**Hand-over after the customer visit: self-driving factory carrier with a mast**

The customer supplies machine builders. They bolt racks and guards onto carriers and sell them as part of their production lines. He wants a low delivery robot with a load deck, and a front mast with an operator's screen. He expects 500 a year.

**Load**
- 300 kg on a 480 × 600 mm footprint, no more than 420 mm above the floor. Its centre lies within 100 mm of the base's middle, front to back.
- Racks may stand on four 40 mm feet. They are held by M5 screws, which must not reach the electrics.

**Room**
- At most 620 mm wide, 1,000 mm long overall, and 1.9 m high at its lowest setting.
- It must turn on the spot within 1.1 m.
- Mass 65 kg without load.

**Driving**
- 1 m/s on dry indoor concrete, with 5 degree ramps between halls and 3 mm sills, fully loaded.
- It must stop within 1 m on those ramps, also when power fails. One person must then be able to push it away.
- It finds its own way and senses people all round. The line builder will assess it to ISO 3691-4.
- A stop button on each side and one at the screen.

**Mast**
- The screen is for a standing operator. Someone will lean on it with 200 N.
- The navigation sensor on top looks over the load. It must be adjustable by at least 120 mm on site.

**Power**
- An eight-hour shift at a mean 120 W, from a 38.4 V battery.
- The existing docks give 43.2 V and 5 A through two level contacts, one above the other, 26 mm apart and centred 115 mm above the floor. The robot backs onto them.
- The battery must be exchangeable with the load still on the deck.

Processes and suppliers are open.

The designer's answer:

**What the ramp asks**

I design for 376 kg: the payload and about 76 kg of robot.
- Slope: 376 × 9.81 × sin 5° = 321 N. Rolling resistance at 1.5% adds 55 N.
- Starting at 0.3 m/s² adds 113 N, so the tyres must pass on 489 N.

**Keeping the wheels loaded**

1. **The drive axle lies in the middle, with a castor near each corner.** Two wheels steer by their difference in speed. The head reaches 491 mm ahead of the axle, so the robot sweeps a circle of 1.0 m. With the axle at the rear castors, 281 mm further back, that circle exceeds 1.5 m. With it at the front castors, the rear corners sweep 1.4 m.

2. **Wheel pressure grows with load.** At a friction of 0.6, 489 N needs 408 N on each wheel. A fixed spring giving that would push down with 816 N, more than the empty robot's weight of about 745 N, and lift it off its castors. A soft 250 N spring gives only 300 N of traction. So each side has two levers on one 12 mm pin:
   - An arm carries the wheel. Its spring is compressed 29.7 mm at 6.8 N/mm, or 202 N. Over levers of 97 and 143 mm this gives 137 N. With the arm and motor's own weight, the wheel presses with about 200 N.
   - A rocker carries the rear castor. The rear post stands on its tail buffer. As the body sinks, a nose buffer comes onto the arm. I estimate 445 N a wheel with a centred load.

3. **The arm is a closed box.** The wheel stands 72 mm outboard of it. At 590 N, for a load set too far back, the twist is 42 N m. The 25 × 36 mm box of 3 mm S355 sees 10 MPa of shear. Without one web it would see about 155 MPa and be some 70 times softer.

4. **Castors are 100 mm, rated 150 kg.** The worst estimated load on a level floor is 1,153 N, against 1,470 N. With a centred load, the rear pair needs 510 N of push on a 3 mm sill; 75 mm wheels would need 598 N. The tyres give 534 N at a friction of 0.6.

**Driving and holding 376 kg**

5. **Gearless hub motors of 140 mm.** A steady climb takes 376 × 0.07 / 2 = 13.2 N m a wheel, and a start 17 N m. The motor gives 13.5 N m rated and 30 N m peak. At 137 rpm it runs 1 m/s. A gearmotor beside each wheel would take width from the battery bay. The wheel load falls between bearings 6004 and 6002. The axle's flats are clamped between a steel block and an 8 mm cap.

6. **Spring-applied brakes of 20 N m.** Together they give 571 N against 321 N of slope. From 1 m/s the robot stops in 0.33 m on the level and 0.75 m downhill, if the tyres grip, which takes a friction of at least 0.64 at 445 N a wheel, and more nose downhill, where the drive wheels carry less. Braking by the driver alone would be lost with the power. A pull knob at the rear lifts both brakes by Bowden cables, and opens the stop circuit while it is out.

**Carrying rack feet without a heavy plate**

7. **A thin ribbed deck on six posts.** A plain 6 mm steel deck would weigh about 20 kg. I use a 1.5 mm HC260LA pan on six cross ribs, 103 mm apart, and two long ribs, all 56.5 mm high. One cross rib lies over the middle posts. Eight sockets take the deck's M6 screws from above. Eighteen closed M5 nuts hold racks, so no screw comes through.

8. **The frame is mostly welded S355 plate and 30 × 30 × 2 mm S235 tube.** The front posts stand straight above their castors. The battery bay's DC01 walls double as stringers of the 3 mm floor plate. Windows in the flat plates save mass.

**A mast that people lean on**

9. **The moment goes to the posts.** 200 N at the head's top edge, 0.81 m above the foot, gives 162 N m. The 160 × 50 × 1.2 mm column sees about 16 MPa there. Its foot bolts are 76 mm apart, so each row takes 2.1 kN. A 6 mm seat carries this to the front posts, and two 4 mm ribs carry it back to the middle posts, not into the 2 mm upper plate alone.

10. **Only the top slides.** Raising the whole head would move the screen away from the operator. A sleeve rises 150 mm on plastic pads and is held by three M5 screws. It overlaps the column by 303 mm when down and 153 mm when up.

**Seeing, stopping and charging**

11. **Two 270 degree scanners at opposite corners.** Each is turned 45 degrees, so the body fills its blind quadrant. A single one would leave the far side hidden. They look out through a slot between 240 and 292 mm. A third scanner on the mast navigates.

12. **Two stop channels.** Each runs through one contact of all three stop buttons and of the brake release. One drops the contactor. The other passes the corner scanners' field contacts and disables the driver. Either applies the brakes. The side buttons sit in wells, inside the body's width.

13. **The battery slides out at the rear.** The pack holds 38.4 V × 32 Ah = 1,229 Wh. A top-loaded pack would need the deck cleared. Four hatch screws, two strap screws and two plugs free it. The hatch carries the dock contacts on a folded lead.

14. **Cables stay inside.** Motor leads leave through the hollow axles and run along the bay's walls. Eight cables rise through a gripping grommet in the mast's foot. The top scanner's two are folded in the sleeve, so that it can rise.

**Making 500 a year**

- Frame, shell and mast: laser-cut sheet, bent or rolled, then welded and powder coated. Changes need no new tools.
- Deck pan: the one drawn piece, since its chamfered rim runs round the corners.
- Posts, rails and rocker tubes: sawn square tube.
- Pins, strut parts, hubs and sockets: turned from bar. Axle blocks: milled.
- Pivot holes: reamed in line after welding, because welding moves them.
- Mast pads and battery rails: laser-cut ABS.
- Bought: motors with brakes, castors, buffers, battery, driver, computer, scanners, cameras, screen and buttons.

**Assembly**

1. Weld and coat the frame, shell, deck and mast parts.
2. Bolt on the front castors. Build the arms, rockers and struts on the bench, and pin them to the frame.
3. Fit the battery rails, front strap, electronics shelf, driver and fuses.
4. Lower the shell over the frame. Bolt on the upper plate and lower in the corner scanners.
5. Bolt on the mast and plug it in while the bay is open.
6. Slide the deck round the mast from behind and screw it down.
7. Slide in the battery; fit its strap, plugs and hatch.
8. Test every stop, then drive with 300 kg.

For service, the deck comes off with eight screws, and each corner scanner then lifts out in its bracket.

**Check against the brief**

| Target | Verdict |
|---|---|
| 500 a year | Not shown: the processes suit about two each working day, but the welding hours and the deck's drawing tool have to be costed |
| 300 kg, load within 100 mm of the middle | Castors within rating on the level by estimate, 1,153 of 1,470 N; braking downhill puts more on the front pair, which has to be worked out, then tested on ramps |
| 40 mm feet | To be tested: an estimated 150 MPa in the pan is close to what soft DC01 bears, so the pan is of HC260LA steel, which bears 260 MPa |
| Footprint; deck height 420 mm | Met: 532 × 661 mm lie flat behind the mast's notch; deck at 374 mm |
| M5 screws kept from the electrics | Met, closed nuts |
| 620 × 1,000 mm, 1.9 m high | Met: 560 × 890 mm, 1,682 mm; 620 × 920 mm if the side feet and safety edge below stand out by no more than 30 mm |
| Turn within 1.1 m | Met, 1.0 m |
| 65 kg | Missed: the pieces add up to about 76 kg, partly through the motors and brakes that the ramps need. Will the buyer take that, and 8 kg more for the changes below, ballast included? The rated torque on a climb allows no more |
| 1 m/s; 5 degree ramps | Met in torque, but narrowly: 13.2 of 13.5 N m rated on a steady climb, and all 13.5 with the added 8 kg, so the motors' heating is to be tested; a laden start needs friction of about 0.6 with a centred load, and more when backing uphill or with the load forward; how much has to be worked out. Missed from rest at the foot of a ramp, where the drive wheels hang about 12 mm lower and press less: 2 × 200 × 0.6 = 240 N, against 329 N for a start on half the slope. The control backs off and takes a run-up, as at the sills, since rolling on takes only 161 + 55 = 216 N; to be tested |
| 3 mm sills | Centred load: missed from rest, 534 N of traction against 510 N at the rear pair, and 1,600 × 0.363 = 580 N at the front pair when its wheels trail toward the middle. Load 100 mm forward or back: missed from rest by estimate; it needs a run-up. The control backs off and takes one after any stop there; to be tested |
| Stop within 1 m | Not shown: 0.75 m by calculation, 0.79 m with the added 8 kg, but each 0.1 s of brake delay adds at least 0.1 m. Nose downhill, or with the load forward, the drive wheels may slide: their load there, and stiffer nose buffers if it falls short, have to be worked out. Also to be tested, since smooth floors lengthen it |
| Push away without power | Met on the level, about 55 N with the brakes lifted by hand. Missed on a ramp: 376 N uphill is too much for one person. With the brakes lifted, 266 N pulls it downhill: a side lever that brakes when let go must replace the locking knob and ease it down; its place and pull have to be worked out |
| Finds its way | To be tested |
| Sensing all round | Missed near the floor: low objects at the sides and rear lie under the scan plane, and there is no bumper. A safety edge there must open both stop channels, and at the rear pass below the hatch and let the dock's contacts meet; the speed it allows, and docking with it, have to be worked out |
| ISO 3691-4 | Not shown: it asks for performance level d in detecting people, and the listed scanners state none. Rated ones must be chosen, and the stop circuit and brakes worked out to match; then to be assessed |
| Stop buttons | Met, three |
| 200 N on the mast | Column met, 16 MPa where soft DC01 bears about 140 MPa; the neck, and the ribs at an estimated 120 MPa, to be tested. Missed for the empty robot: 200 N at 1.13 m makes 227 N m, and 745 N of weight at 0.285 m holds only 212 N m when the rear castors trail forward, so it can tip backward. A lean from the side tips it too, at 745 × 0.182 = 136 N m. Fixed feet under the rear edge, 0.15 m behind those wheels, must catch it: 745 × 0.435 = 324 N m before it tilts. To clear the ramps they must hang at least 0.15 × tan 5° = 13 mm above the floor, so it tilts before they touch. A lean from behind tips it at 745 × 0.201 = 150 N m, so the front edge needs such feet too: 745 × 0.354 = 264 N m. At the sides, fixed feet that clear the ramps would let it tilt too far. Feet 0.31 m out must stand on the floor whenever it stops, and lift with the brakes, also by the hand lever: with ballast up to the 8 kg above, (745 + 78) × 0.31 = 255 N m. The front and rear feet's ramp clearance, whether they still catch it after that tilt, the lifting feet and the ballast have to be worked out |
| 120 mm adjustment | Met, 150 mm |
| Screen for a standing operator | Centre 1.06 m up, leaning back 26 degrees; to be tested with users |
| Sensor looks over the load | Met for loads up to about 1.2 m high |
| Eight hours at 120 W | Met when new, not shown when aged: 960 Wh needed, and the 32 Ah pack holds 1,229 Wh, or 983 Wh aged to 80%. A 25 Ah pack would save 2.4 kg, but reach it only when new and full. The aged 32 Ah pack leaves only 2% to spare, so the pack's usable charge when aged must be checked, and that 32 Ah fit its case of 180 × 360 × 100 mm, at 190 Wh a litre |
| Docks | Contacts lie as given without load, and some 5 mm lower with 300 kg; docking to be tested |
| Battery exchange under load | Met: the 180 × 100 mm pack leaves through a 236 × 106 mm opening at the rear |

One more trade-off: the deck overhangs the rear castors. 100 kg on its very rear edge lifts the front ones. The rear feet must bear this too.

To the buyer: the model that follows doesn't have the front, rear and side feet, ballast, safety edge, safety-rated scanners and brake lever yet. We can't release it without them.

design.py (build123d, millimetres) builds the pieces and their assembly, and ends with product, the parts list, where each made piece names the folder of its shop programs. Its other words: bodies: what moves as one, the first standing still; joins: how the copies of a body hold; joints: a tree, each at 0 in the pose drawn; stops: copies that meet at the end of a range; loops: pins that close a linkage; couples: gears, screws, belts and cables; rolls: how it runs on the floor; springs: their two ends; cables: drawn only; order: each copy with the way it comes from, and how far; show: about six seconds of the product at work; along: threaded on before the wire is fixed; bends: pressed aside as the other moves; carries: the load of its use; yearly: how many are made in a year; spec: the ratings, loads, sizes and flows of such a product; drives: what moves each axis; tools: tool points with their payload. Part 1 of 4:

FILE: design.py
"""Factory delivery robot, 300 kg: a welded frame on two front castors and two sprung bogies, each with a hub motor and a rear castor; a sheet steel shell, a deck and a telescopic mast.

x runs across (the robot's left is +x), the front is at -y, and the origin lies on the floor under the drive axle."""

import functools
import math

from build123d import *


# ---- Body outline
LENGTH, WIDTH, HEIGHT = 791.6, 560, 1682
CORNER_R = 65
NOSE_FLAT, BOW_R, BOW_ANGLE = 60, 1000, 9  # the front is flat round the camera and bows away to the corners
COVER_T, SKIRT_T, SHEET_T, PLATE_T = 1, 1.2, 1.5, 6
SEAM = 0.2  # root gap of a welded seam

# ---- Frame
FLOOR_Z, FLOOR_T = 52, 3
FLOOR_HALF_W, FLOOR_HALF_L = 276, 184
TONGUE_HALF_W, TONGUE_END, TONGUE_WINDOWS = 85, 393, ((-382, -318), (288, 382))  # between the castors, out to the skirt, which it backs
WHEEL_CUT_X, WHEEL_CUT_L = (108, 265), 160  # the motor's cable and the brake's lever hang clear in it too
CASTOR_X, CASTOR_Y = 182, 281  # a swivelling wheel clears skirt and floor plate by 8
CASTOR_D, CASTOR_W, CASTOR_H, CASTOR_TRAIL = 100, 32, 128, 38
CASTOR_PLATE, CASTOR_PLATE_T, CASTOR_HOLES = (100, 85), 3, (80, 60)
CASTOR_BOLTS = CASTOR_HOLES[::-1]  # the plates lie lengthwise
WELD_NUT, WELD_NUT_COLLAR = (14, 8, 6.5), (10.5, 0.9)  # DIN 929 M8: flats, thread, height; its centring collar
SEAT_T, SEAT_W, SEAT_NOSE = 4, 90, 55
POST, POST_T, POST_R = 30, 2, 4
FUSE_Z, PAD_HOLES, POST_PAD, PAD_INSET = 158, 44, (18, 58), 6  # a tapped pad for the fuses, behind the left middle post
RAIL_Z, VENT_D = 208, 6  # a rail from each middle post steadies a rear post, and leaves the right stop's terminals free
CAP = 36  # on the corner posts; a dowel in each middle cap locates the upper plate
FRONT_PAIR, MID_POST = (138, -120), (202, 143)  # the middles of the deck's pairs of holes; a post stands under the rear ones
DECK_HOLE_D, DECK_HOLE_PITCH, DECK_HOLE_ANGLE = 18, 50, 50
UPPER_Z, UPPER_T = 314, 2
UPPER_WINDOWS = [((221, 44), (44, 104)), ((214, 224), (58, 68))]  # lighten it under the deck: middle, size
MAST_RIB_ENDS, MAST_RIB_T, MAST_RIB_DEPTHS = ((82, -383), (197, 110)), 4, (18.5, 32, 12)  # depths: over the soffit, behind the mast, at the tail

FLOOR_TOP, SEAT_TOP = FLOOR_Z + FLOOR_T, CASTOR_H + SEAT_T
UPPER_TOP, CAP_Z = UPPER_Z + UPPER_T, UPPER_Z - PLATE_T
MID_POST_L, FRONT_POST_L = CAP_Z - FLOOR_TOP, CAP_Z - PLATE_T - SEAT_TOP
RAIL_RUN = (MID_POST[0] - CASTOR_X, CASTOR_Y - MID_POST[1] - POST)
RAIL_L, RAIL_ANGLE = math.hypot(*RAIL_RUN), math.degrees(math.atan2(*RAIL_RUN))

# ---- Deck
DECK_TOP, DECK_H, DECK_CHAMFER, DECK_BEND_R = 374, 26, 12, 4.5
NOTCH_HALF_W, NOTCH_Y, NOTCH_R = 88, -280, 4
BAND_X, BAND_REAR, BAND_CORNER_Y, BAND_FRONT, BAND_GAP_X = 252, 358, -333, -352, 100
FIXTURE_NUT_H, FIXTURE_THREAD = 10, 8  # closed M5 nuts, so that nothing runs through the deck
FIXTURE_SPOTS = [(152, -326), (190, -326), (228, -326), (160, -230), (0, -148), (220, -148), (220, 15), (0, 180), (134, 180), (220, 305)]  # for racks and guards, on each side
RIB_PITCH, LONG_RIB_X, LONG_RIB_FRONT = 103, 171, -300
CROSS_RIBS = [MID_POST[1] + k * RIB_PITCH for k in range(-4, 2)]  # one lies on the middle posts
RIB_HOLE_D, RIB_HOLE_PITCH = 34, 44
RIB_T, RIB_SLOT, RIB_H = 1.2, 1.4, DECK_TOP - SHEET_T - UPPER_TOP
SOCKET_D, SOCKET_FLOOR = 22, 4

# ---- Shell
SKIRT_Z, LEDGE_Z, SOFFIT_Z, BAND_TOP = 50, 240, 292, 313.5
SKIRT_SEAM_X = -200
RIM_SPOTS = [(130, -370), (262, -172), (262, 64), (262, 270), (130, 374)]  # screws in the upper plate's rim that hold the top of the shell, on each side
SLOT_X, SLOT_Y, SLOT_LAND = 236, 322, 3
SLOT_OPEN_X, SLOT_OPEN_Y = 180, 268  # the covers stop short of the two scanners
SIDE_WINDOW_Y, SIDE_WINDOW, LEDGE_NOTCH = 143, (69, 45), (8, 26)  # the ledge is notched at each window's rear end
PORT_YS, PORT_Z = (-194, -237), 267
LIGHT_INSET, LIGHT_T, LIGHT_X, LIGHT_FRONT_Y, LIGHT_REAR_Y = 5, 8, 152, -219, 280
FASCIA_Y = -388.5  # the front of the light band is a straight flange
STOP_YS, STOP_Z = (-193, 239), 185  # left, right
WELL_D, WELL_T, WELL_L = 70, 1.5, 34
DOOR_Y, DOOR_Z, DOOR, DOOR_GAP = 177, 166, (180, 112), 0.8
DOOR_FRAME_T, DOOR_FULCRUM, MAGNET_D, MAGNETS = 2, 0, 10, [(x, y) for x in (-80, -10) for y in (-46, 46)]  # 16 N at the rear edge opens it
CAMERA_Z, CAMERA_NOSE, CAMERA_NOSE_T = 155, (94, 28), 5.6
CAMERA_EARS, CAMERA_EAR_T, CAMERA_HOLES, CAMERA_BODY, CAMERA_FRAME_T = 118, 3, 108, (90, 26, 16), 4
LENS_D, LENS_PITCH = 11, 23
TAB_Y, TAB_X, TAB_T, TAB_W, TAB_LEG = 170, 260, 2, 26, 28  # behind the way that a pivot pin is drawn
LIP_Z, LIP_T, LIP_D, LIP_W = 57, 2, 10, 430  # stiffens the skirt's lower edge at both ends
MOUNT_D, MOUNT_H, MOUNT_STUD, MOUNT_THREAD = 15, 15, 10, 6  # rubber mounts under the tabs
DOCK_Z, DOCK_WINDOW, DOCK_BLOCK, DOCK_SCREWS = 115, (110, 52), (140, 70, 8), (124, 54)
CONTACT, CONTACT_T, CONTACT_PITCH, CONTACT_HOLES = (96, 16), 3, 26, 72
TERMINAL_WAY = 12  # in the block, round a contact's terminal nuts
REAR_Z, REAR_WELL_X, SWITCH_X = 203, 150, 70  # docking receiver, the wells of charge socket and brake release, and power switch
HATCH_Z, HATCH_WAY, HATCH, HATCH_SCREWS = 113, (236, 106), (268, 122), (252, 84)  # the battery slides out through the rear
SKIRT_INSIDE, REAR_INSIDE = WIDTH / 2 - SKIRT_T, LENGTH / 2 - SKIRT_T

# ---- Scanners
SCANNER_X, SCANNER_Y, SCANNER_TOP, SCANNER_TURN = 237, 322, 286, 45  # turned, so that the body fills a corner scanner's blind quadrant
TOP_SCANNER_W, SCANNER_BASE_H, SCANNER_H, SCANNER_HOLES = 60, 48, 96, 30
HOOD_D = (53, 44)
SCANNER_W, SCANNER_BACK = 56, 27  # a corner scanner's base is round in front and flat behind
SCANNER_WAY, LID_PLAY = SCANNER_W + 2, 0.3  # it lifts out through ledge, soffit and upper plate
BRACKET_BACK, BRACKET_LEG_W, BRACKET_EARS, BRACKET_SCREWS = 31, 42, (14, 46, 72), (37, 58)  # behind its axis; ears: from, to, across
SCANNER_PLUGS, SCANNER_PLUG_H = {"data": (4, 9), "supply": (-5, 7)}, 4  # under its base: y, diameter

# ---- Mast
MAST_Y, COLUMN_W, COLUMN_D, COLUMN_T, COLUMN_TOP = -337, 160, 50, 1.2, 1230
FOOT_Y, FOOT_BOLTS = (-46, 53), [(x, y) for x in (-66, 66) for y in (-36, 40)]  # from the mast's axis
DOWEL_D, DOWELS = 6, [(-45, 40), (45, 40)]  # locate the foot, in a hole and a slot
FOOT_HOLE, FOOT_HOLE_Y, LOOM_WAY, LOOM_WAY_Y = (88, 34), 3, (98, 50), 5  # for the cables: in the foot, and in the plates under it
LOOM_Y, LOOM = 12, {-36: 3, -27: 4, -18: 4, -9: 5, 0: 5, 9: 4, 18: 3, 27: 3}  # the cables that rise through the foot: diameter by x
COLLAR_W, COLLAR_FRONT, COLLAR_SCREWS, COLLAR_POST = 166, -49, [(-48, -37), (48, -37)], 45
EYE_X, EYE_Z, PINHOLES, PINHOLE_X = 64, 799, (18, 59), 54
LOOM_Z, LOOM_HOLE = 892, (76, 30)  # from the column into the neck
SLEEVE_Z, MAST_TRAVEL = 927, 150
CLAMP_Y, CLAMP_ZS = -12, (12, 65.5, 119)  # on the right side, above the sleeve's lower edge
CLAMP_SLOT, CLAMP_PAD, GUIDE_PAD = 6.6, (42, 127, 3), (156, 20, 2)
SLEEVE_PLAY = 1  # fore and aft, for two bent and coated channels
NUT_BAR, NUT_BAR_TAIL, BULKHEAD_T = (16, 131, 5), (10, 25), 2
SLEEVE_CAP_T, TOP_SPACER, TOP_SCREWS = 3, 5, (116, 32)
TOP_PLATE, TOP_FLANGE = (136, 70), (104, 9)
COLUMN_Z, COLUMN_FRONT = UPPER_TOP + PLATE_T, MAST_Y - COLUMN_D / 2
SLEEVE_W, SLEEVE_D = COLUMN_W + 2 * (CLAMP_PAD[2] + COVER_T), COLUMN_D + SLEEVE_PLAY + 2 * (GUIDE_PAD[2] + COVER_T)
SLEEVE_TOP = HEIGHT - SCANNER_H - SHEET_T - TOP_SPACER

# ---- Neck and head
NECK_Z, NECK_SLOPE, NECK_L = 842, 45, 184
NECK_BACK_Y, NECK_BACK_Z = -401, 924
WINDOW_AT, WINDOW, WINDOW_T, WINDOW_OPENING = 147, (130, 46), 1.5, (122, 36)  # along the neck's slope
CAMERA_DEPTH, CAMERA_PLATE_T = 6.5, 3  # behind the neck's face
USB_Y, USB_Z, USB_MOUTH, USB_SCREWS = -423, 959, (12, 11), 29  # panel socket, USB type B
USB_BODY = (37, 14, 22)
HEAD_Y, HEAD_Z, HEAD_LEAN = -455, 1059, 26
HEAD_W, HEAD_H, HEAD_D, HEAD_R = 212, 164, 50, 18
HEAD_BACK_T, HEAD_PLAY = 2, 0.6
GLASS, GLASS_T, GLASS_DROP, DISPLAY = (199, 111), 1.5, 4, (165, 100, 6)
BUTTON_X = 43
PILLAR_D, PILLARS, PILLAR_THREAD = 8, (190, 124), 10
HEAD_THROAT = 120  # open to the neck
PILLAR_L = HEAD_D - COVER_T - HEAD_BACK_T

# ---- Drive wheels and bogies
# On each side the wheel's arm and the rear castor's rocker swing on one pin beside the foot of the middle post. The strut, from the arm to the frame, presses the wheel down with about 200 N.
# The rear post stands on the rocker's tail buffer, so the body rests on all four castors. Under load it sinks 4 mm there, and the rocker's nose buffer
# comes onto the arm: with 300 kg the wheel carries about 440 N, enough to start on 5 degrees at a friction of 0.6.
TRACK, WHEEL_D, TYRE_W = 444, 140, 64
AXLE_D, AXLE_FLATS = 20, 16
PIVOT, ROCK, BUMP, DROOP = (MID_POST[1], 82), (-5, 6), 6, 5  # the rocker's swing, and the arm's rise and fall: ramps of 5 degrees, laden
ROD_EYE, BARREL_EYE = (26, 186), (196, 176)  # (y, z) of the strut's two pins
ARM_T, ARM_GAP, ARM_H = 3, 19, 36
HUB_W, HUB_D, BUSH_D, BUSH_L, BUSH_FLANGE = 44, 24, 14, 9, (20, 1)
BLOCK_W, BLOCK_L, BLOCK_H, BLOCK_SCREWS, BLOCK_THREAD, CLAMP_GAP, AXLE_CAP_T = 30, 50, 40, 34, 15, 0.5, 8
WEB_L = PIVOT[0] - BLOCK_L / 2  # the plates that close the arm to a box, from the axle block to the pivot
ROCKER_T, ROCKER_HEEL, ROCKER_TOPS, ROCKER_TUBE_Z = 4, (178, 58), (158, 142), 138  # tops: at the cross tube, at the tail
NOSE_Y, NOSE_L, NOSE_GAP = 63, 26, 0.5  # the rocker's nose, and its buffer's gap over the arm
ROCKER_SEAT_X, ROCKER_SEAT_L = (-63, 45), 104  # from the castor's axis
LUG_T, LUG_FOOT, LUG_R, PIN_WAY = 8, 36, 14, 18  # the frame's lugs, and the pivot pin's way through the post
BUFFER_D, BUFFER_H, BUFFER_AT = 25, 40, (13, -16)  # 115 N/mm; the tail buffer's place from the castor's axis
SHOE_X, SHOE_Y = (-48, 27), (-26, 17)  # under each rear post, from its axis
PIVOT_D, EYE_PIN_D, PIN_FIT = 12, 8, 0.05
END_PLAY = 0.8  # between welded cheeks, and along their pins
CLIPS = {12: (9, 18.5, 1.1), 8: (6, 12, 0.7)}  # DIN 6799 by shaft: groove, outside, thickness
EYE_D, EYE_END = 18, 11
ROD_D, ROD_SHOULDER, ROD_END = 12, 24, 90
BARREL_D, BARREL_PITCH, BARREL_THREAD, BARREL_END, BARREL_BORE = 20, 1.5, (18, 50), 122, 55
KEEPER_D, KEEPER_AT, KEEPER_PLAY, KEEPER_RUNS = 5, 78, 0.2, (8.5, 13)  # a cross pin in the barrel's slot keeps the strut together; its runs out and in
SPRING_D, SPRING_WIRE, SPRING_COILS, SPRING_FREE = 30, 3.5, 12, 127  # 6.8 N/mm: 145 N hanging, 205 N as drawn, 275 N at the bump ring
SPRING_SEAT, PRELOAD_AT, THIN_NUT_H, BUMP_RING = (32, 4, 22.5, 5), 45, 10, (19, 11.6, 5)  # the ring grips the rod
AXLE_Z = WHEEL_D / 2
BLOCK_Z, ARM_BOTTOM, ARM_TOP = AXLE_Z - AXLE_FLATS / 2 + CLAMP_GAP, PIVOT[1] - ARM_H / 2, PIVOT[1] + ARM_H / 2
BLOCK_TOP = BLOCK_Z + BLOCK_H
ARM_W, ROCKER_GAP = ARM_GAP + 2 * ARM_T, HUB_W + 2 * BUSH_FLANGE[1] + END_PLAY
LUG_GAP = ROCKER_GAP + 2 * ROCKER_T + 2 * BUSH_FLANGE[1] + END_PLAY
PIVOT_GRIP = LUG_GAP + 2 * LUG_T
ARM_X = MID_POST[0] - POST / 2 - PIVOT_GRIP / 2
ROCKER_SEAT_TOP = CASTOR_H + PLATE_T
SHOE_Z, NOSE_Z = ROCKER_SEAT_TOP + BUFFER_H, ARM_TOP + NOSE_GAP + BUFFER_H
REAR_POST_L = CAP_Z - SHOE_Z - PLATE_T
STRUT_L = math.dist(ROD_EYE, BARREL_EYE)
SPRING_L = STRUT_L - ROD_SHOULDER - SPRING_SEAT[1] - PRELOAD_AT
KEEPER_RUN = sum(KEEPER_RUNS)
KEEPER_SLOT_AT = STRUT_L - KEEPER_AT + KEEPER_RUNS[0] - (KEEPER_PLAY + KEEPER_RUN) / 2

# ---- Battery and electronics
BATTERY, BATTERY_PLAY, FOAM_T, FOAM_SQUEEZE = (180, 360, 100), 1, 5, 1.6
BATTERY_RAIL, BATTERY_RAIL_X = (14, 560, 6), 77  # from the front of the bay to the hatch; the guides on the walls and under the shelf have the same section
STRAP_Z, STRAP_W, STRAP_FLANGE, BATTERY_PAD = 114, 24, 9, (20, 160, 4)
BAY_W, BAY_L, BAY_TAB, STRAP_SCREWS = BATTERY[0] + BATTERY_PLAY + 2 * BATTERY_RAIL[2], BATTERY[1] + 2 * (FOAM_T - FOAM_SQUEEZE), 20, 219
BAY_FLANGE, SHELF_L, SHELF_T, BAY_SCREWS = 24, 340, 2, (227, 300)
BATTERY_HANDLE, HANDLE_Z, POWER_SOCKET, POLE_PITCH = (120, 34, 10), 23, (36, 16, 10), 16  # on the pack's rear face
BATTERY_PLUGS = {name: ((x, BATTERY[1] / 2, 82), (0, 1, 0)) for name, x in (("power", 58), ("data", -58))}
LANE, TIE_Y, TIE_HOLE, SUPPLY_ZS = BAY_W / 2 + 8, 172, 4.8, (154, 140)  # cables along the bay's walls; heights of plus and return
BOARD_T, STANDOFF_H = 1.6, 8
POWER_Y, POWER_BOARD, CONTROL_Y, CONTROL_BOARD, BOARD_EDGE = 115, (200, 100), 15, (200, 80), 5
POWER_PLUGS = {"switch": (56, 41), "battery": (36, 41), "dock": (13, 41), "socket": (-13, 41), "coil": (-34, 41), "right stop": (-54, 41), "bus": (-78, 41), "release": (77, 41),
               "link": (76, -42), "left stop": (54, -42), "computer": (35, -42), "front scanner": (16, -42), "rear scanner": (-76, -42), "screen": (-14, -42), "head stop": (-34, -42), "top scanner": (-54, -42)}
CONTROL_PLUGS = {"rear left light": (46, 33), "link": (21, 33), "dock receiver": (-23, 33), "rear right light": (-46, 33), "pack": (-72, 33),
                 "side sonar 1": (-84, 10), "side sonar 2": (-84, -10), "side sonar 3": (84, 10), "side sonar 4": (84, -10),
                 "front left light": (58, -33), "driver": (44, -33), "mast sonar": (27, -33), "start": (13, -33), "gyroscope": (-12, -33), "computer": (-27, -33), "front right light": (-58, -33)}
PLUG, PLUG_OUT = (14, 10), 5  # keyed sockets of the bought units; each is given below by its place on the case and the way it looks
COMPUTER_Y, COMPUTER, COMPUTER_HOLES = -113, (150, 110, 40), (164, 80)
COMPUTER_PLUGS = {**{name: ((x, -COMPUTER[1] / 2, 18), (0, -1, 0)) for name, x in (("screen", -20), ("top scanner", 0), ("upper camera", 20), ("lower camera", 40), ("front scanner", 60))},
                  **{name: ((x, COMPUTER[1] / 2, 22), (0, 1, 0)) for name, x in (("supply", 35), ("serial", -35))},
                  **{name: ((s * COMPUTER[0] / 2, y, 18), (s, 0, 0)) for name, s, y in (("left antenna", 1, 21), ("right antenna", -1, 0), ("rear scanner", -1, 21), ("speaker", -1, -21))}}
GYRO_Y, GYRO, GYRO_HOLES = -42, (30, 22, 12), 42
DRIVER_Y, DRIVER, DRIVER_HOLES = -262, (126, 97, 31), (138, 70)
DRIVER_PLUGS = {**{name: ((x, y, DRIVER[2]), (0, 0, 1)) for name, x, y in (("plus", 52, 12), ("minus", 35, 12), ("resistor 1", 52, -16), ("resistor 2", 35, -16), ("control", 44, 36))},
                **{name: ((s * DRIVER[0] / 2, 17, AXLE_Z - FLOOR_TOP), (s, 0, 0)) for name, s in (("left motor", 1), ("right motor", -1))}}
CONTACTOR_AT, CONTACTOR_D, CONTACTOR_H, CONTACTOR_HOLES = (145, -125), 40, 58, 56
BUS_FUSE_AT, BUS_FUSE, BUS_FUSE_HOLES = (186, -135), (14, 26, 22), 36
SPEAKER_AT, SPEAKER, SPEAKER_HOLES = (-215, -130), (31, 66, 17), 78
RESISTOR_AT, RESISTOR, RESISTOR_HOLES = (222, -135), (16, 50, 16), [(10.7, 19.85), (-10.7, -19.85)]
FLANGE_T = 3  # mounting flanges of the bought units
BATTERY_Z = FLOOR_TOP + BATTERY_RAIL[2]
SHELF_Z = BATTERY_Z + BATTERY[2] + BATTERY_PLAY / 2 + BATTERY_RAIL[2]
BAY_TOP, BOARD_Z = SHELF_Z + SHELF_T, SHELF_Z + STANDOFF_H

# ---- Sample load
CARTON, CARTON_T, CARTON_Y = (520, 546, 512), 6, 9

# ---- Standard parts
CLEAR = {3: 3.4, 4: 4.5, 5: 5.5, 6: 6.6, 8: 9}  # clearance holes
PITCH = {3: 0.5, 4: 0.7, 5: 0.8, 6: 1, 8: 1.25}
CAP_HEAD = {6: (10, 5), 8: (13, 6)}  # ISO 4762: diameter, key
BUTTON_HEAD = {3: (5.7, 1.65, 2), 4: (7.6, 2.2, 2.5), 5: (9.5, 2.75, 3), 6: (10.5, 3.3, 4)}  # ISO 7380: diameter, height, key
CSK_D = 6.72  # ISO 10642 M3 head
CLINCH = {3: (4.2, 6.3, 1.5), 4: (5.4, 7.9, 2), 5: (6.4, 8.7, 2), 6: (8.7, 11, 4)}  # self-clinching nuts and standoffs: hole, outside, height
STOP_HOLE, SWITCH_HOLE, PANEL_T = 16.2, 19.2, 2  # 16 and 19 mm panel devices, and the panel that their nuts are drawn for

UP, DOWN = (Align.CENTER, Align.CENTER, Align.MIN), (Align.CENTER, Align.CENTER, Align.MAX)
SIDES, SIDE_NAMES = (1, -1), ("left", "right")
once = functools.cache


# ---- Sketch helpers
def run(corners, shift=0, closed=False):
    """Lines and arcs through corners (x, y) or (x, y, radius), moved to the left by shift."""
    points, ends, arcs = [Vector(*c[:2]) for c in corners], [], []
    for k, p in enumerate(points):
        a, b = (p - points[k - 1]).normalized(), (points[(k + 1) % len(points)] - p).normalized()
        if not closed:
            a, b = (b, b) if k == 0 else (a, a) if k == len(points) - 1 else (a, b)
        turn, left = math.atan2(a.cross(b).Z, a.dot(b)), Vector(-a.Y - b.Y, a.X + b.X)
        p += left * (shift / (1 + a.dot(b)))
        radius = corners[k][2] - math.copysign(1, turn) * shift if len(corners[k]) > 2 else 0
        reach = radius * math.tan(abs(turn) / 2)
        ends.append((p - a * reach, p + b * reach))
        arcs.append([Edge.make_tangent_arc(ends[k][0], a, ends[k][1])] if reach > 1e-6 else [])
    edges = []
    for k in range(len(points) - (not closed)):
        edges += arcs[k] + [Edge.make_line(ends[k][1], ends[(k + 1) % len(points)][0])]
    return edges


def shape(corners, inset=0):
    """A plate's outline, counter-clockwise, with rounded corners."""
    return Face(Wire(run(corners, inset, closed=True)))


def fold(corners, t):
    """The section of a bent sheet that lies t to the left of the corners. A bend without a radius has t inside."""
    corners = list(corners)
    for k in range(1, len(corners) - 1):
        if len(corners[k]) == 2:
            a, p, b = (Vector(*c[:2]) for c in corners[k - 1:k + 2])
            corners[k] = (*corners[k], 2 * t if (p - a).cross(b - p).Z > 0 else t)
    near, far = run(corners), run(corners, t)
    return Face(Wire([*near, Edge.make_line(near[-1] @ 1, far[-1] @ 1), *far, Edge.make_line(far[0] @ 0, near[0] @ 0)]))


def both_sides(corners):
    """The corners on +x, followed by their mirror images."""
    return [*corners, *((-x, *rest) for x, *rest in reversed(corners))]


def grid(size):
    return [(sx * size[0] / 2, sy * size[1] / 2) for sx in SIDES for sy in SIDES]


def mirrored(spots):
    return sorted({(s * x, y) for x, y in spots for s in SIDES})


def facing(at, normal, x=None):
    """A place whose z points along normal."""
    return Location(Plane(at, x_dir=x or ((0, 1, 0) if normal[0] else (1, 0, 0)), z_dir=normal))


BOW_X = NOSE_FLAT + BOW_R * math.tan(math.radians(BOW_ANGLE / 2))
BODY = both_sides([(BOW_X, -LENGTH / 2, BOW_R), (WIDTH / 2, -LENGTH / 2 + (WIDTH / 2 - BOW_X) * math.tan(math.radians(BOW_ANGLE)), CORNER_R), (WIDTH / 2, LENGTH / 2, CORNER_R)])
CORNERS = [(sx * CASTOR_X, sy * CASTOR_Y) for sy in (-1, 1) for sx in SIDES]
PAIRS = [(sx * x, y, sx * math.copysign(DECK_HOLE_ANGLE, y)) for x, y in (FRONT_PAIR, MID_POST) for sx in SIDES]
DECK_HOLES = [(x + s * DECK_HOLE_PITCH / 2 * math.cos(math.radians(a)), y + s * DECK_HOLE_PITCH / 2 * math.sin(math.radians(a))) for x, y, a in PAIRS for s in SIDES]
FIXTURE_HOLES, RIM_SCREWS = mirrored(FIXTURE_SPOTS), mirrored(RIM_SPOTS)
SCANNERS = [Location((SCANNER_X, -SCANNER_Y), -SCANNER_TURN), Location((-SCANNER_X, SCANNER_Y), 180 - SCANNER_TURN)]  # x looks out over the corner
BRACKET_HOLES = [(-BRACKET_SCREWS[0], s * BRACKET_SCREWS[1] / 2) for s in SIDES]
CAP_DOWELS = [(s * MID_POST[0], MID_POST[1]) for s in SIDES]
NECK = Location((0, COLUMN_FRONT, NECK_Z), (180 - NECK_SLOPE, 0, 0))  # y up the slope, z outward
HEAD = Location((0, HEAD_Y, HEAD_Z), (90 - HEAD_LEAN, 0, 0))  # y up the screen, z toward the user


# ---- Shell
@once
def make_skirt():
    height = LEDGE_Z - SKIRT_Z
    with BuildPart() as skirt:
        with BuildSketch():
            add(fold([(SKIRT_SEAM_X - SEAM, LENGTH / 2), *BODY[3:], *BODY[:3], (SKIRT_SEAM_X, LENGTH / 2)], SKIRT_T))
        extrude(amount=height)
        with BuildSketch(Plane.XZ.offset(LENGTH / 2)):  # camera
            with Locations((0, CAMERA_Z - SKIRT_Z)):
                SlotOverall(CAMERA_NOSE[0] + 1, CAMERA_NOSE[1] + 1)
        with BuildSketch(Plane.XZ.offset(-LENGTH / 2)):  # battery hatch, docking receiver, power switch and two wells
            with Locations((0, HATCH_Z - SKIRT_Z)):
                RectangleRounded(*HATCH_WAY, 4)
                with GridLocations(*HATCH_SCREWS, 2, 2):
                    Circle(CLINCH[4][0] / 2)
            with Locations((0, REAR_Z - SKIRT_Z), (SWITCH_X, REAR_Z - SKIRT_Z)):
                Circle(SWITCH_HOLE / 2)
            with Locations((0, REAR_Z - SKIRT_Z)), GridLocations(2 * REAR_WELL_X, 0, 2, 1):
                Circle(WELL_D / 2 - WELL_T)
        for side, y in zip(SIDES, STOP_YS):
            with BuildSketch(Plane.YZ.offset(side * WIDTH / 2)):
                with Locations((y, STOP_Z - SKIRT_Z)):
                    Circle(WELL_D / 2 - WELL_T)
        with BuildSketch(Plane.YZ.offset(WIDTH / 2)):
            with Locations((DOOR_Y, DOOR_Z - SKIRT_Z)):
                RectangleRounded(*DOOR, 4)
        extrude(amount=2 * SKIRT_T, both=True, mode=Mode.SUBTRACT)
    return skirt.part


@once
def make_hatch():
    """Closes the battery's way, and carries the charging contacts."""
    with BuildPart() as hatch:
        with BuildSketch():
            RectangleRounded(*HATCH, 8)
            with GridLocations(*HATCH_SCREWS, 2, 2):
                Circle(CLEAR[4] / 2, mode=Mode.SUBTRACT)
            with Locations((0, DOCK_Z - HATCH_Z)):
                RectangleRounded(*DOCK_WINDOW, 4, mode=Mode.SUBTRACT)
                with GridLocations(*DOCK_SCREWS, 2, 2):
                    Circle(CLEAR[4] / 2, mode=Mode.SUBTRACT)
        extrude(amount=SKIRT_T)
    return hatch.part


def scanner_outline(width, back):
    """Round in front, along +x, and flat behind."""
    with BuildSketch(mode=Mode.PRIVATE) as outline:
        Circle(width / 2)
        Rectangle(width, width, align=(Align.MAX, Align.CENTER), mode=Mode.SUBTRACT)
        Rectangle(back, width, align=(Align.MAX, Align.CENTER))
    return outline.sketch


def scanner_lid(play=0):
    """The top of a scanner's bracket, or with play its window in the upper plate."""
    start, end, across = BRACKET_EARS
    with BuildSketch(mode=Mode.PRIVATE) as lid:
        Circle(SCANNER_WAY / 2 + play)
        Rectangle(end / 2, SCANNER_WAY + 2 * play, align=(Align.MAX, Align.CENTER))
        with Locations((-(start + end) / 2, 0)):
            RectangleRounded(end - start + 2 * play, across + 2 * play, 3 + play)
    return lid.sketch


def slot_opening():
    return shape(both_sides([(SLOT_X - SLOT_LAND, SLOT_LAND - SLOT_Y, 4), (SLOT_X - SLOT_LAND, SLOT_Y - SLOT_LAND, 4)]))


@once
def make_ledge():
    with BuildPart() as ledge:
        with BuildSketch():
            add(shape(BODY, SKIRT_T))
            add(slot_opening(), mode=Mode.SUBTRACT)
            with Locations(*SCANNERS), Locations((SCANNER_WAY / 2, 0)):
                RectangleRounded(2 * SCANNER_WAY, SCANNER_WAY, 6, align=(Align.MAX, Align.CENTER), mode=Mode.SUBTRACT)
            with Locations((0, SIDE_WINDOW_Y + (SIDE_WINDOW[0] - LEDGE_NOTCH[1]) / 2)):
                RectangleRounded(2 * (SLOT_X + LEDGE_NOTCH[0]), LEDGE_NOTCH[1], 2, mode=Mode.SUBTRACT)
        extrude(amount=COVER_T)
    return ledge.part


def slot_cover(end):
    """The front (end -1) or rear wall of the scan slot with one side wall."""
    with BuildPart() as cover:
        with BuildSketch():
            add(fold([(end * SLOT_X, -end * SLOT_OPEN_Y), (end * SLOT_X, end * SLOT_Y), (-end * SLOT_OPEN_X, end * SLOT_Y)], COVER_T))
        extrude(amount=SOFFIT_Z - LEDGE_Z)
        with BuildSketch(Plane.YZ.offset(end * SLOT_X)):
            with Locations((SIDE_WINDOW_Y, 0)):
                RectangleRounded(SIDE_WINDOW[0], 2 * SIDE_WINDOW[1], 2)
            for y in PORT_YS:
                with Locations((y, PORT_Z - LEDGE_Z)):
                    Circle(SWITCH_HOLE / 2)
        extrude(amount=2 * COVER_T, both=True, mode=Mode.SUBTRACT)
    return cover.part


@once
def make_front_slot_cover():
    return slot_cover(-1)


@once
def make_rear_slot_cover():
    return slot_cover(1)


@once
def make_soffit():
    """Roofs the scan slot; its four flanges are the white band between the lights."""
    height, root, side, rear = BAND_TOP - SOFFIT_Z, 3 * COVER_T, WIDTH / 2 - LIGHT_INSET, LENGTH / 2 - LIGHT_INSET
    side_y, side_l = (LIGHT_FRONT_Y + LIGHT_REAR_Y) / 2, LIGHT_REAR_Y - LIGHT_FRONT_Y
    flanges = [((0, FASCIA_Y), (0, -1), 2 * LIGHT_X), ((0, rear), (0, 1), 2 * LIGHT_X), *(((s * side, side_y), (s, 0), side_l) for s in SIDES)]
    way = scanner_outline(SCANNER_WAY, SCANNER_WAY)
    with BuildPart() as soffit:
        with BuildSketch():
            add(shape(BODY, LIGHT_INSET))
            add(slot_opening(), mode=Mode.SUBTRACT)
            with Locations(*SCANNERS):
                add(way, mode=Mode.SUBTRACT)
            with Locations(*RIM_SCREWS):
                Circle(CLINCH[3][0] / 2, mode=Mode.SUBTRACT)
            for at, out, length in flanges:  # room for each bend, with a relief at both ends
                with Locations(Location(at, math.degrees(math.atan2(out[1], out[0])))):
                    with Locations((-root, 0)):
                        Rectangle(4 * root, length + 2 * SHEET_T, align=(Align.MIN, Align.CENTER), mode=Mode.SUBTRACT)
        extrude(amount=COVER_T)
        for at, out, length in flanges:
            with BuildSketch(Plane((*at, 0), x_dir=(*out, 0), z_dir=(out[1], -out[0], 0))):
                add(fold([(-root, 0), (0, 0), (0, height)], COVER_T))
            extrude(amount=length / 2, both=True)
    return soffit.part


def light_bar(end, y):
    """A flexible LED bar round the left front (end -1) or rear corner, from y on the side."""
    with BuildPart() as bar:
        with BuildSketch():
            add(shape(BODY, LIGHT_INSET))
            add(shape(BODY, LIGHT_INSET + LIGHT_T), mode=Mode.SUBTRACT)
            with Locations((LIGHT_X + 0.5 + WIDTH / 2, y + end * (0.5 + WIDTH / 2))):
                Rectangle(WIDTH, WIDTH, mode=Mode.INTERSECT)
        extrude(amount=(BAND_TOP - SOFFIT_Z - COVER_T) / 2, both=True)
    return bar.part


@once
def make_front_light():
    return light_bar(-1, LIGHT_FRONT_Y)


@once
def make_rear_light():
    return light_bar(1, LIGHT_REAR_Y)


@once
def make_well_tube():
    with BuildPart() as well:
        with BuildSketch():
            Circle(WELL_D / 2)
            Circle(WELL_D / 2 - WELL_T, mode=Mode.SUBTRACT)
        extrude(amount=WELL_L)
    return well.part


@once
def make_well_floor():
    with BuildPart() as floor:
        with BuildSketch():
            Circle(WELL_D / 2)
            Circle(STOP_HOLE / 2, mode=Mode.SUBTRACT)
        extrude(amount=PANEL_T)
    return floor.part


@once
def make_door():
    with BuildPart() as door:
        with BuildSketch():
            RectangleRounded(DOOR[0] - 2 * DOOR_GAP, DOOR[1] - 2 * DOOR_GAP, 4 - DOOR_GAP)
        extrude(amount=SKIRT_T)
    return door.part


@once
def make_door_frame():
    """Open to the rear: a push on the door's rear edge rocks it off its magnets."""
    front, outer, inner = -DOOR[0] / 2, DOOR[1] / 2 + 8, DOOR[1] / 2 - 18
    half = [(front - 8, -outer, 8), (DOOR_FULCRUM, -outer, 3), (DOOR_FULCRUM, -inner, 3), (front + 10, -inner, 15)]
    with BuildPart() as frame:
        with BuildSketch():
            add(shape([*half, *((x, -y, r) for x, y, r in reversed(half))]))
            with Locations(*MAGNETS):
                Circle(MAGNET_D / 2 + 0.1, mode=Mode.SUBTRACT)
        extrude(amount=DOOR_FRAME_T)
    return frame.part


@once
def make_camera_frame():
    with BuildPart() as frame:
        with BuildSketch():
            RectangleRounded(CAMERA_EARS, CAMERA_NOSE[1] + 14, 6)
            SlotOverall(CAMERA_NOSE[0] + 1, CAMERA_NOSE[1] + 1, mode=Mode.SUBTRACT)
            with GridLocations(CAMERA_HOLES, 0, 2, 1):
                Circle(3 / 2, mode=Mode.SUBTRACT)
        extrude(amount=CAMERA_FRAME_T)
    return frame.part


@once
def make_skirt_tab():
    with BuildPart() as tab:
        with BuildSketch(Plane.XZ):
            add(fold([(-TAB_LEG, 0), (0, 0), (0, TAB_LEG)], TAB_T))
        extrude(amount=TAB_W / 2, both=True)
        with Locations((TAB_X - SKIRT_INSIDE, 0)):
            Hole(CLEAR[4] / 2)
    return tab.part


def skirt_lip(end):
    """A strip along the inside of the skirt's front (end -1) or rear."""
    with BuildPart() as lip:
        with BuildSketch():
            add(shape(BODY, SKIRT_T))
            add(shape(BODY, SKIRT_T + LIP_D), mode=Mode.SUBTRACT)
            with Locations((0, end * LENGTH / 2)):
                Rectangle(LIP_W, LENGTH / 2, mode=Mode.INTERSECT)
        extrude(amount=LIP_T)
    return lip.part


@once
def make_front_lip():
    return skirt_lip(-1)


@once
def make_rear_lip():
    return skirt_lip(1)


@once
def make_dock_block():
    """Insulates the two charging contacts, which lie flush with the hatch."""
    with BuildPart() as block:
        with BuildSketch():
            RectangleRounded(*DOCK_BLOCK[:2], 6)
        extrude(amount=-DOCK_BLOCK[2])
        with BuildSketch():
            with GridLocations(0, CONTACT_PITCH, 1, 2):
                RectangleRounded(CONTACT[0] + 0.4, CONTACT[1] + 0.4, 4.2)
        extrude(amount=SKIRT_T - CONTACT_T, mode=Mode.SUBTRACT)
        with GridLocations(CONTACT_HOLES, CONTACT_PITCH, 2, 2):
            Hole(CLEAR[3] / 2)
        with GridLocations(0, CONTACT_PITCH, 1, 2):
            Hole(TERMINAL_WAY / 2)
        with GridLocations(*DOCK_SCREWS, 2, 2):
            Hole(CLEAR[4] / 2)
    return block.part


@once
def make_dock_contact():
    """The outer screws hold it; the middle one is its terminal, clamped metal to metal."""
    with BuildPart() as contact:
        with BuildSketch():
            RectangleRounded(*CONTACT, 4)
        extrude(amount=CONTACT_T)
        with Locations((0, 0, CONTACT_T)), GridLocations(CONTACT_HOLES / 2, 0, 3, 1):
            CounterSinkHole(CLEAR[3] / 2, CSK_D / 2, counter_sink_angle=90)
    return contact.part


# ---- Upper plate and deck
@once
def make_upper_plate():
    window = scanner_lid(LID_PLAY)
    with BuildPart() as plate:
        with BuildSketch():
            add(shape(BODY))
            opening = [(92, -250), (100, -84), (136, -66), (158, 30), (158, 346)]  # the shelf passes it, and every plug is reached through it
            add(shape(both_sides([(x, y, 25) for x, y in opening])), mode=Mode.SUBTRACT)
            for s in SIDES:  # for a hand
                add(shape([(s * x, y, 12) for x, y in ((146, -248), (228, -248), (228, -20), (200, -20))][::s]), mode=Mode.SUBTRACT)
            for (x, y), size in UPPER_WINDOWS:
                with Locations(*mirrored([(x, y)])):
                    RectangleRounded(*size, 12, mode=Mode.SUBTRACT)
            with Locations(*SCANNERS):
                add(window, mode=Mode.SUBTRACT)
            with Locations((SCANNER_X - 16, SCANNER_Y - 10)):  # lightens the rear corner that has no scanner
                RectangleRounded(44, 76, 12, mode=Mode.SUBTRACT)
            with Locations(CAP_DOWELS[0]):
                Circle(DOWEL_D / 2 + 0.1, mode=Mode.SUBTRACT)
            with Locations(CAP_DOWELS[1]):
                SlotOverall(DOWEL_D + 3, DOWEL_D + 0.2, mode=Mode.SUBTRACT)
            with Locations((0, MAST_Y + LOOM_WAY_Y)):
                RectangleRounded(*LOOM_WAY, 10, mode=Mode.SUBTRACT)
            with Locations(*CORNERS, *DECK_HOLES[4:], *((x, MAST_Y + y) for x, y in FOOT_BOLTS + DOWELS)):
                Circle(CLEAR[6] / 2, mode=Mode.SUBTRACT)
            with Locations((0, -BAY_SCREWS[1] / 2)), GridLocations(BAY_SCREWS[0], 0, 2, 1):  # for the key of the shelf's front screws
                Circle(7, mode=Mode.SUBTRACT)
            with Locations(*DECK_HOLES[:4]):
                Circle(CLINCH[6][0] / 2, mode=Mode.SUBTRACT)
            with Locations(*RIM_SCREWS):
                Circle(CLEAR[3] / 2, mode=Mode.SUBTRACT)
        extrude(amount=UPPER_T)
    return plate.part


def deck_form(inset=0, below=0):
    """The deck's outer form, or that form less a wall."""
    with BuildPart() as form:
        with BuildSketch(Plane.XY.offset(-below)):
            add(shape(BODY, inset))
        extrude(amount=DECK_H - inset + below)
        chamfer(form.edges().group_by(Axis.Z)[-1], DECK_CHAMFER - inset * (2 - math.sqrt(2)))
        levels = form.edges().group_by(Axis.Z)
        fillet(levels[-1] + levels[-3], DECK_BEND_R - inset)
    return form.part


@once
def make_deck():
    outside, inside = deck_form(), deck_form(SHEET_T, 1)
    with BuildPart() as deck:
        add(outside)
        add(inside, mode=Mode.SUBTRACT)
        with BuildSketch():
            with Locations((0, NOTCH_Y)):
                RectangleRounded(2 * NOTCH_HALF_W, LENGTH / 2, NOTCH_R, align=(Align.CENTER, Align.MAX))
            with Locations(*DECK_HOLES):
                Circle(DECK_HOLE_D / 2)
            with Locations(*FIXTURE_HOLES):
                Circle(CLINCH[5][0] / 2)
        extrude(amount=2 * DECK_H, both=True, mode=Mode.SUBTRACT)
    return deck.part


@once
def make_deck_band():
    """Half of the recessed wall under the deck; the other half is the same piece turned over."""
    with BuildPart() as band:
        with BuildSketch():
            add(fold([(BAND_GAP_X, CROSS_RIBS[0] - RIB_T / 2), (BAND_GAP_X, BAND_FRONT), (BAND_X, BAND_CORNER_Y), (BAND_X, BAND_REAR), (SEAM / 2, BAND_REAR)], COVER_T))
        extrude(amount=RIB_H / 2, both=True)
    return band.part


def rib(start, end, slots, edge):
    """A deck rib with halving slots from its top (edge 1) or bottom."""
    with BuildPart() as piece:
        with BuildSketch():
            with Locations(((start + end) / 2, 0)):
                Rectangle(end - start, RIB_H)
            with Locations(*((x, edge * RIB_H / 2) for x in slots)):
                Rectangle(RIB_SLOT, RIB_H + 0.4, mode=Mode.SUBTRACT)
            for a, b in zip(slots, slots[1:]):
                with Locations(((a + b) / 2, 0)), GridLocations(RIB_HOLE_PITCH, 0, round((b - a - RIB_HOLE_D) / RIB_HOLE_PITCH - 0.2), 1):
                    Circle(RIB_HOLE_D / 2, mode=Mode.SUBTRACT)
        extrude(amount=RIB_T / 2, both=True)
    return piece.part


@once
def make_cross_rib():
    return rib(COVER_T - BAND_X, BAND_X - COVER_T, (-LONG_RIB_X, LONG_RIB_X), -1)


@once
def make_long_rib():
    return rib(LONG_RIB_FRONT, BAND_REAR - COVER_T, CROSS_RIBS, 1)


@once
def make_deck_socket():
    with BuildPart() as socket:
        Cylinder(SOCKET_D / 2, RIB_H, align=UP)
        chamfer(socket.edges().sort_by(Axis.Z)[0], 0.5)
        with Locations((0, 0, RIB_H)):
            CounterBoreHole(CLEAR[6] / 2, DECK_HOLE_D / 2, RIB_H - SOCKET_FLOOR)
    return socket.part


# ---- Mast
def channel(width, depth, t):
    """Open to the rear, where a flat back is welded in."""
    return fold([(-width / 2, depth / 2), (-width / 2, -depth / 2), (width / 2, -depth / 2), (width / 2, depth / 2)], t)


def plate(size, t, radius=0):
    with BuildPart() as piece:
        with BuildSketch():
            RectangleRounded(*size, radius) if radius else Rectangle(*size)
        extrude(amount=t)
    return piece.part


@once
def make_column():
    with BuildPart() as column:
        with BuildSketch():
            add(channel(COLUMN_W, COLUMN_D, COLUMN_T))
        extrude(amount=COLUMN_TOP - COLUMN_Z)
        with BuildSketch(Plane.XZ):
            with Locations((EYE_X, EYE_Z - COLUMN_Z)):
                Circle(SWITCH_HOLE / 2)
            with Locations((PINHOLE_X, EYE_Z - COLUMN_Z)), GridLocations(*PINHOLES, 2, 2):
                Circle(1.5)
            with Locations((0, LOOM_Z - COLUMN_Z)):
                SlotOverall(*LOOM_HOLE)
        extrude(amount=COLUMN_D, mode=Mode.SUBTRACT)
        with BuildSketch(Plane.YZ):  # the clamp screws' slot, whose upper end stops the sleeve
            with Locations((CLAMP_Y, SLEEVE_Z - COLUMN_Z + CLAMP_ZS[1] + (MAST_TRAVEL + 5.2 - CLAMP_SLOT) / 2)):
                SlotCenterToCenter(CLAMP_ZS[2] - CLAMP_ZS[0] + MAST_TRAVEL, CLAMP_SLOT, rotation=90)
        extrude(amount=-COLUMN_W, mode=Mode.SUBTRACT)
    return column.part


@once
def make_column_back():
    return plate((COLUMN_W - 2 * COLUMN_T, COLUMN_TOP - COLUMN_Z), COLUMN_T)


@once
def make_bulkhead():
    """Stiffens the column at the neck; the nut bar stands in its notch."""
    with BuildPart() as bulkhead:
        with BuildSketch():
            RectangleRounded(COLUMN_W - 2 * COLUMN_T, COLUMN_D - 2 * COLUMN_T, 2)
            SlotOverall(110, 30, mode=Mode.SUBTRACT)
            with Locations((COLUMN_T - COLUMN_W / 2, CLAMP_Y)):
                Rectangle(2 * NUT_BAR[2] + 2, NUT_BAR_TAIL[0] + 2, mode=Mode.SUBTRACT)
        extrude(amount=BULKHEAD_T)
    return bulkhead.part


@once
def make_mast_foot():
    with BuildPart() as foot:
        with BuildSketch():
            with Locations((0, sum(FOOT_Y) / 2)):
                RectangleRounded(COLUMN_W + 2, FOOT_Y[1] - FOOT_Y[0], 4)
            with Locations((0, FOOT_HOLE_Y)):
                SlotOverall(*FOOT_HOLE, mode=Mode.SUBTRACT)
            with Locations(*FOOT_BOLTS):
                Circle(CLEAR[6] / 2, mode=Mode.SUBTRACT)
            with Locations(DOWELS[0]):
                Circle(DOWEL_D / 2 + 0.1, mode=Mode.SUBTRACT)
            with Locations(DOWELS[1]):
                SlotOverall(DOWEL_D + 3, DOWEL_D + 0.2, mode=Mode.SUBTRACT)
            with Locations(*COLLAR_SCREWS):
                Circle(3 / 2, mode=Mode.SUBTRACT)
        extrude(amount=PLATE_T)
    return foot.part


@once
def make_collar():
    """Covers the foot's front bolts."""
    height, bend = PLATE_T + COLLAR_POST + SHEET_T, 2 * SHEET_T
    with BuildPart() as collar:
        with BuildSketch():
            add(fold([(-COLLAR_W / 2, COLUMN_D / 2), (-COLLAR_W / 2, COLLAR_FRONT), (COLLAR_W / 2, COLLAR_FRONT), (COLLAR_W / 2, COLUMN_D / 2)], SHEET_T))
        extrude(amount=height - bend - 0.5)
        with BuildSketch(Plane.YZ):
            add(fold([(-COLUMN_D / 2 - 0.5, height), (COLLAR_FRONT, height), (COLLAR_FRONT, height / 2)], SHEET_T))
        extrude(amount=COLLAR_W / 2 - bend - 0.5, both=True)
        with BuildSketch(Plane.YZ):  # the sides rise to the top
            with Locations((COLLAR_FRONT + bend + 0.5, height / 2)):
                Rectangle(COLUMN_D / 2 - COLLAR_FRONT - bend - 0.5, height / 2, align=Align.MIN)
        cheek = extrude(amount=SHEET_T / 2, both=True, mode=Mode.PRIVATE)
        with GridLocations(COLLAR_W - SHEET_T, 0, 2, 1):
            add(cheek)
        with Locations(*COLLAR_SCREWS):
            Hole(CLEAR[3] / 2, 2 * height)
    return collar.part


@once
def make_sleeve():
    with BuildPart() as sleeve:
        with BuildSketch():
            add(channel(SLEEVE_W, SLEEVE_D, COVER_T))
        extrude(amount=SLEEVE_TOP - SLEEVE_Z)
        with BuildSketch(Plane.YZ):
            with Locations(*((CLAMP_Y, z) for z in CLAMP_ZS)):
                Circle(CLEAR[5] / 2)
        extrude(amount=-SLEEVE_W, mode=Mode.SUBTRACT)
    return sleeve.part


@once
def make_sleeve_back():
    return plate((SLEEVE_W - 2 * COVER_T, SLEEVE_TOP - SLEEVE_Z), COVER_T)


@once
def make_sleeve_cap():
    with BuildPart() as cap:
        with BuildSketch():
            RectangleRounded(SLEEVE_W - 2 * COVER_T, SLEEVE_D - 2 * COVER_T, 1.5)
            Circle(10, mode=Mode.SUBTRACT)  # the scanner's plugs
            with GridLocations(*TOP_SCREWS, 2, 2):
                Circle(3 / 2, mode=Mode.SUBTRACT)
        extrude(amount=SLEEVE_CAP_T)
    return cap.part

@once
def make_top_plate():
    """Carries the top scanner on four spacers."""
    half, lip = TOP_PLATE[1] / 2, TOP_FLANGE[1]
    with BuildPart() as top:
        with BuildSketch(Plane.YZ):
            add(fold([(-half, lip), (-half, 0), (half, 0), (half, lip)], SHEET_T))
        extrude(amount=TOP_FLANGE[0] / 2, both=True)
        with BuildSketch():
            RectangleRounded(TOP_PLATE[0], TOP_PLATE[1] - 6 * SHEET_T, 3)
        extrude(amount=SHEET_T)
        with GridLocations(*TOP_SCREWS, 2, 2):
            Hole(CLEAR[3] / 2)
        with GridLocations(SCANNER_HOLES, SCANNER_HOLES, 2, 2):
            Hole(CLEAR[4] / 2)
        Hole(10)
    return top.part


@once
def make_clamp_pad():
    with BuildPart() as pad:
        with BuildSketch():
            with Locations((0, CLAMP_ZS[1])):
                RectangleRounded(*CLAMP_PAD[:2], 3)
            with Locations(*((CLAMP_Y, z) for z in CLAMP_ZS)):
                Circle(CLEAR[5] / 2, mode=Mode.SUBTRACT)
        extrude(amount=CLAMP_PAD[2])
    return pad.part


@once
def make_guide_pad():
    """Reaches to the column's corners, where its walls are stiff."""
    return plate(GUIDE_PAD[:2], GUIDE_PAD[2], 3)


@once
def make_nut_bar():
    half, tail = NUT_BAR[0] / 2, NUT_BAR_TAIL[0] / 2
    with BuildPart() as bar:
        with BuildSketch():
            add(shape(both_sides([(tail, -NUT_BAR_TAIL[1], 3), (tail, 0), (half, 0), (half, NUT_BAR[1], 3)])))
            with Locations(*((0, z) for z in CLAMP_ZS)):
                Circle(5 / 2, mode=Mode.SUBTRACT)
        extrude(amount=NUT_BAR[2])
    return bar.part


# ---- Neck and head
def on_neck(y, z, frame=Location()):
    """A point of the side view, given in the product or in the head, in the neck's own y and z."""
    return tuple((NECK.inverse() * frame * Pos(0, y, z)).position)[1:]


def head_back_z(y):
    """The height at which the plane of the head's back passes y."""
    lean = math.radians(HEAD_LEAN)
    return HEAD_Z + ((y - HEAD_Y) * math.cos(lean) - HEAD_D) / math.sin(lean)


@once
def make_neck():
    half, bend, chin = COLUMN_W / 2, 2 * COVER_T, -HEAD_H / 2 - HEAD_PLAY
    lip_depth = (HEAD.inverse() * NECK * Pos(0, NECK_L, 0)).position.Z
    lip_end, heel = on_neck(chin, lip_depth, HEAD), COLUMN_FRONT + 0.5  # the heel reaches round the column's corner radius
    start, end = bend - 0.7, NECK_L - bend
    cheek = [(start, -bend), on_neck(heel, NECK_BACK_Z), on_neck(NECK_BACK_Y, NECK_BACK_Z), on_neck(NECK_BACK_Y, head_back_z(NECK_BACK_Y)), on_neck(chin, -HEAD_D, HEAD), lip_end, (end, -bend - 1), (end, -bend)]
    with BuildPart() as neck:
        with BuildSketch(Plane.XZ.offset(-start)):  # the slope with its two side bends
            add(fold([(half, -bend - 0.5), (half, 0), (-half, 0), (-half, -bend - 0.5)], COVER_T))
        extrude(amount=start - end)
        with BuildSketch(Plane.YZ):  # a lip up to the head
            add(fold([lip_end, (NECK_L, 0), (end - 5, 0)], COVER_T))
        extrude(amount=half - bend - 0.5, both=True)
        for x in (-half, half - COVER_T):
            with BuildSketch(Plane.YZ.offset(x)):
                add(shape(cheek))
            extrude(amount=COVER_T)
        with BuildSketch():
            with Locations((0, WINDOW_AT)):
                RectangleRounded(*WINDOW_OPENING, 3)
        extrude(amount=-bend, mode=Mode.SUBTRACT)
        with BuildSketch(Plane.YZ):
            with Locations(Location(on_neck(USB_Y, USB_Z), NECK_SLOPE - 180)):
                RectangleRounded(USB_MOUTH[0] + 0.6, USB_MOUTH[1] + 0.6, 0.5)
                with GridLocations(USB_SCREWS, 0, 2, 1):
                    Circle(CLEAR[3] / 2)
        extrude(amount=COLUMN_W, mode=Mode.SUBTRACT)
    return neck.part


@once
def make_neck_back():
    with BuildPart() as back:
        with BuildSketch(Plane.YZ):
            add(fold([(COLUMN_FRONT - NECK_BACK_Y, 0), (0, 0), (0, head_back_z(NECK_BACK_Y - COVER_T) - NECK_BACK_Z)], COVER_T))
        extrude(amount=COLUMN_W / 2 - COVER_T, both=True)
    return back.part


@once
def make_camera_plate():
    with BuildPart() as holder:
        with BuildSketch():
            Rectangle(COLUMN_W - 2 * COVER_T, CAMERA_BODY[1] + 14)
            RectangleRounded(CAMERA_BODY[0] + 1, CAMERA_BODY[1] + 1, 3, mode=Mode.SUBTRACT)
            with GridLocations(CAMERA_HOLES, 0, 2, 1):
                Circle(3 / 2, mode=Mode.SUBTRACT)
        extrude(amount=CAMERA_PLATE_T)
    return holder.part


@once
def make_camera_window():
    return plate(WINDOW, WINDOW_T, 3)


@once
def make_head_rim():
    x, y = HEAD_W / 2, HEAD_H / 2
    with BuildPart() as rim:
        with BuildSketch():
            add(fold([(SEAM / 2, -y), *both_sides([(x, -y, HEAD_R), (x, y, HEAD_R)]), (-SEAM / 2, -y)], SHEET_T))
        extrude(amount=-HEAD_D)
        with BuildSketch(Plane.XZ):  # open to the neck
            with Locations((0, -HEAD_D)):
                RectangleRounded(HEAD_THROAT, 2 * (HEAD_D - 14), 4)
        extrude(amount=HEAD_H, mode=Mode.SUBTRACT)
        with BuildSketch(Plane.XZ):
            with Locations((0, -HEAD_D / 2)), GridLocations(2 * BUTTON_X, 0, 2, 1):
                Circle(STOP_HOLE / 2)
        extrude(amount=-HEAD_H, mode=Mode.SUBTRACT)
    return rim.part


@once
def make_head_face():
    with BuildPart() as face:
        with BuildSketch():
            RectangleRounded(HEAD_W - 2 * SHEET_T, HEAD_H - 2 * SHEET_T, HEAD_R - SHEET_T)
            with Locations((0, -GLASS_DROP)):
                RectangleRounded(DISPLAY[0] + 1, DISPLAY[1] + 1, 1.5, mode=Mode.SUBTRACT)
        extrude(amount=COVER_T)
    return face.part


@once
def make_head_back():
    inset = SHEET_T + HEAD_PLAY
    with BuildPart() as back:
        with BuildSketch():
            RectangleRounded(HEAD_W - 2 * inset, HEAD_H - 2 * inset, HEAD_R - inset)
            with Locations((0, -HEAD_H / 2)):
                RectangleRounded(HEAD_THROAT, HEAD_H, 8, mode=Mode.SUBTRACT)
            with GridLocations(*PILLARS, 2, 2):
                Circle(CLEAR[4] / 2, mode=Mode.SUBTRACT)
        extrude(amount=HEAD_BACK_T)
    return back.part


@once
def make_head_pillar():
    with BuildPart() as pillar:
        Cylinder(PILLAR_D / 2, PILLAR_L, align=UP)
        chamfer(pillar.edges().sort_by(Axis.Z)[-1], 0.5)
        with Locations((0, 0, PILLAR_L)):
            Hole(4 / 2, PILLAR_THREAD)
            Hole((4 - PITCH[4]) / 2, PILLAR_THREAD + 3)
    return pillar.part


# ---- Frame
UNIT_SCREWS = [*((x, DRIVER_Y + y) for x, y in grid(DRIVER_HOLES)), *((CONTACTOR_AT[0], CONTACTOR_AT[1] + s * CONTACTOR_HOLES / 2) for s in SIDES)]
SMALL_SCREWS = [*((x, y + s * holes / 2) for (x, y), holes in ((SPEAKER_AT, SPEAKER_HOLES), (BUS_FUSE_AT, BUS_FUSE_HOLES)) for s in SIDES), *((RESISTOR_AT[0] + x, RESISTOR_AT[1] + y) for x, y in RESISTOR_HOLES)]
TABS = grid((2 * TAB_X, 2 * TAB_Y))
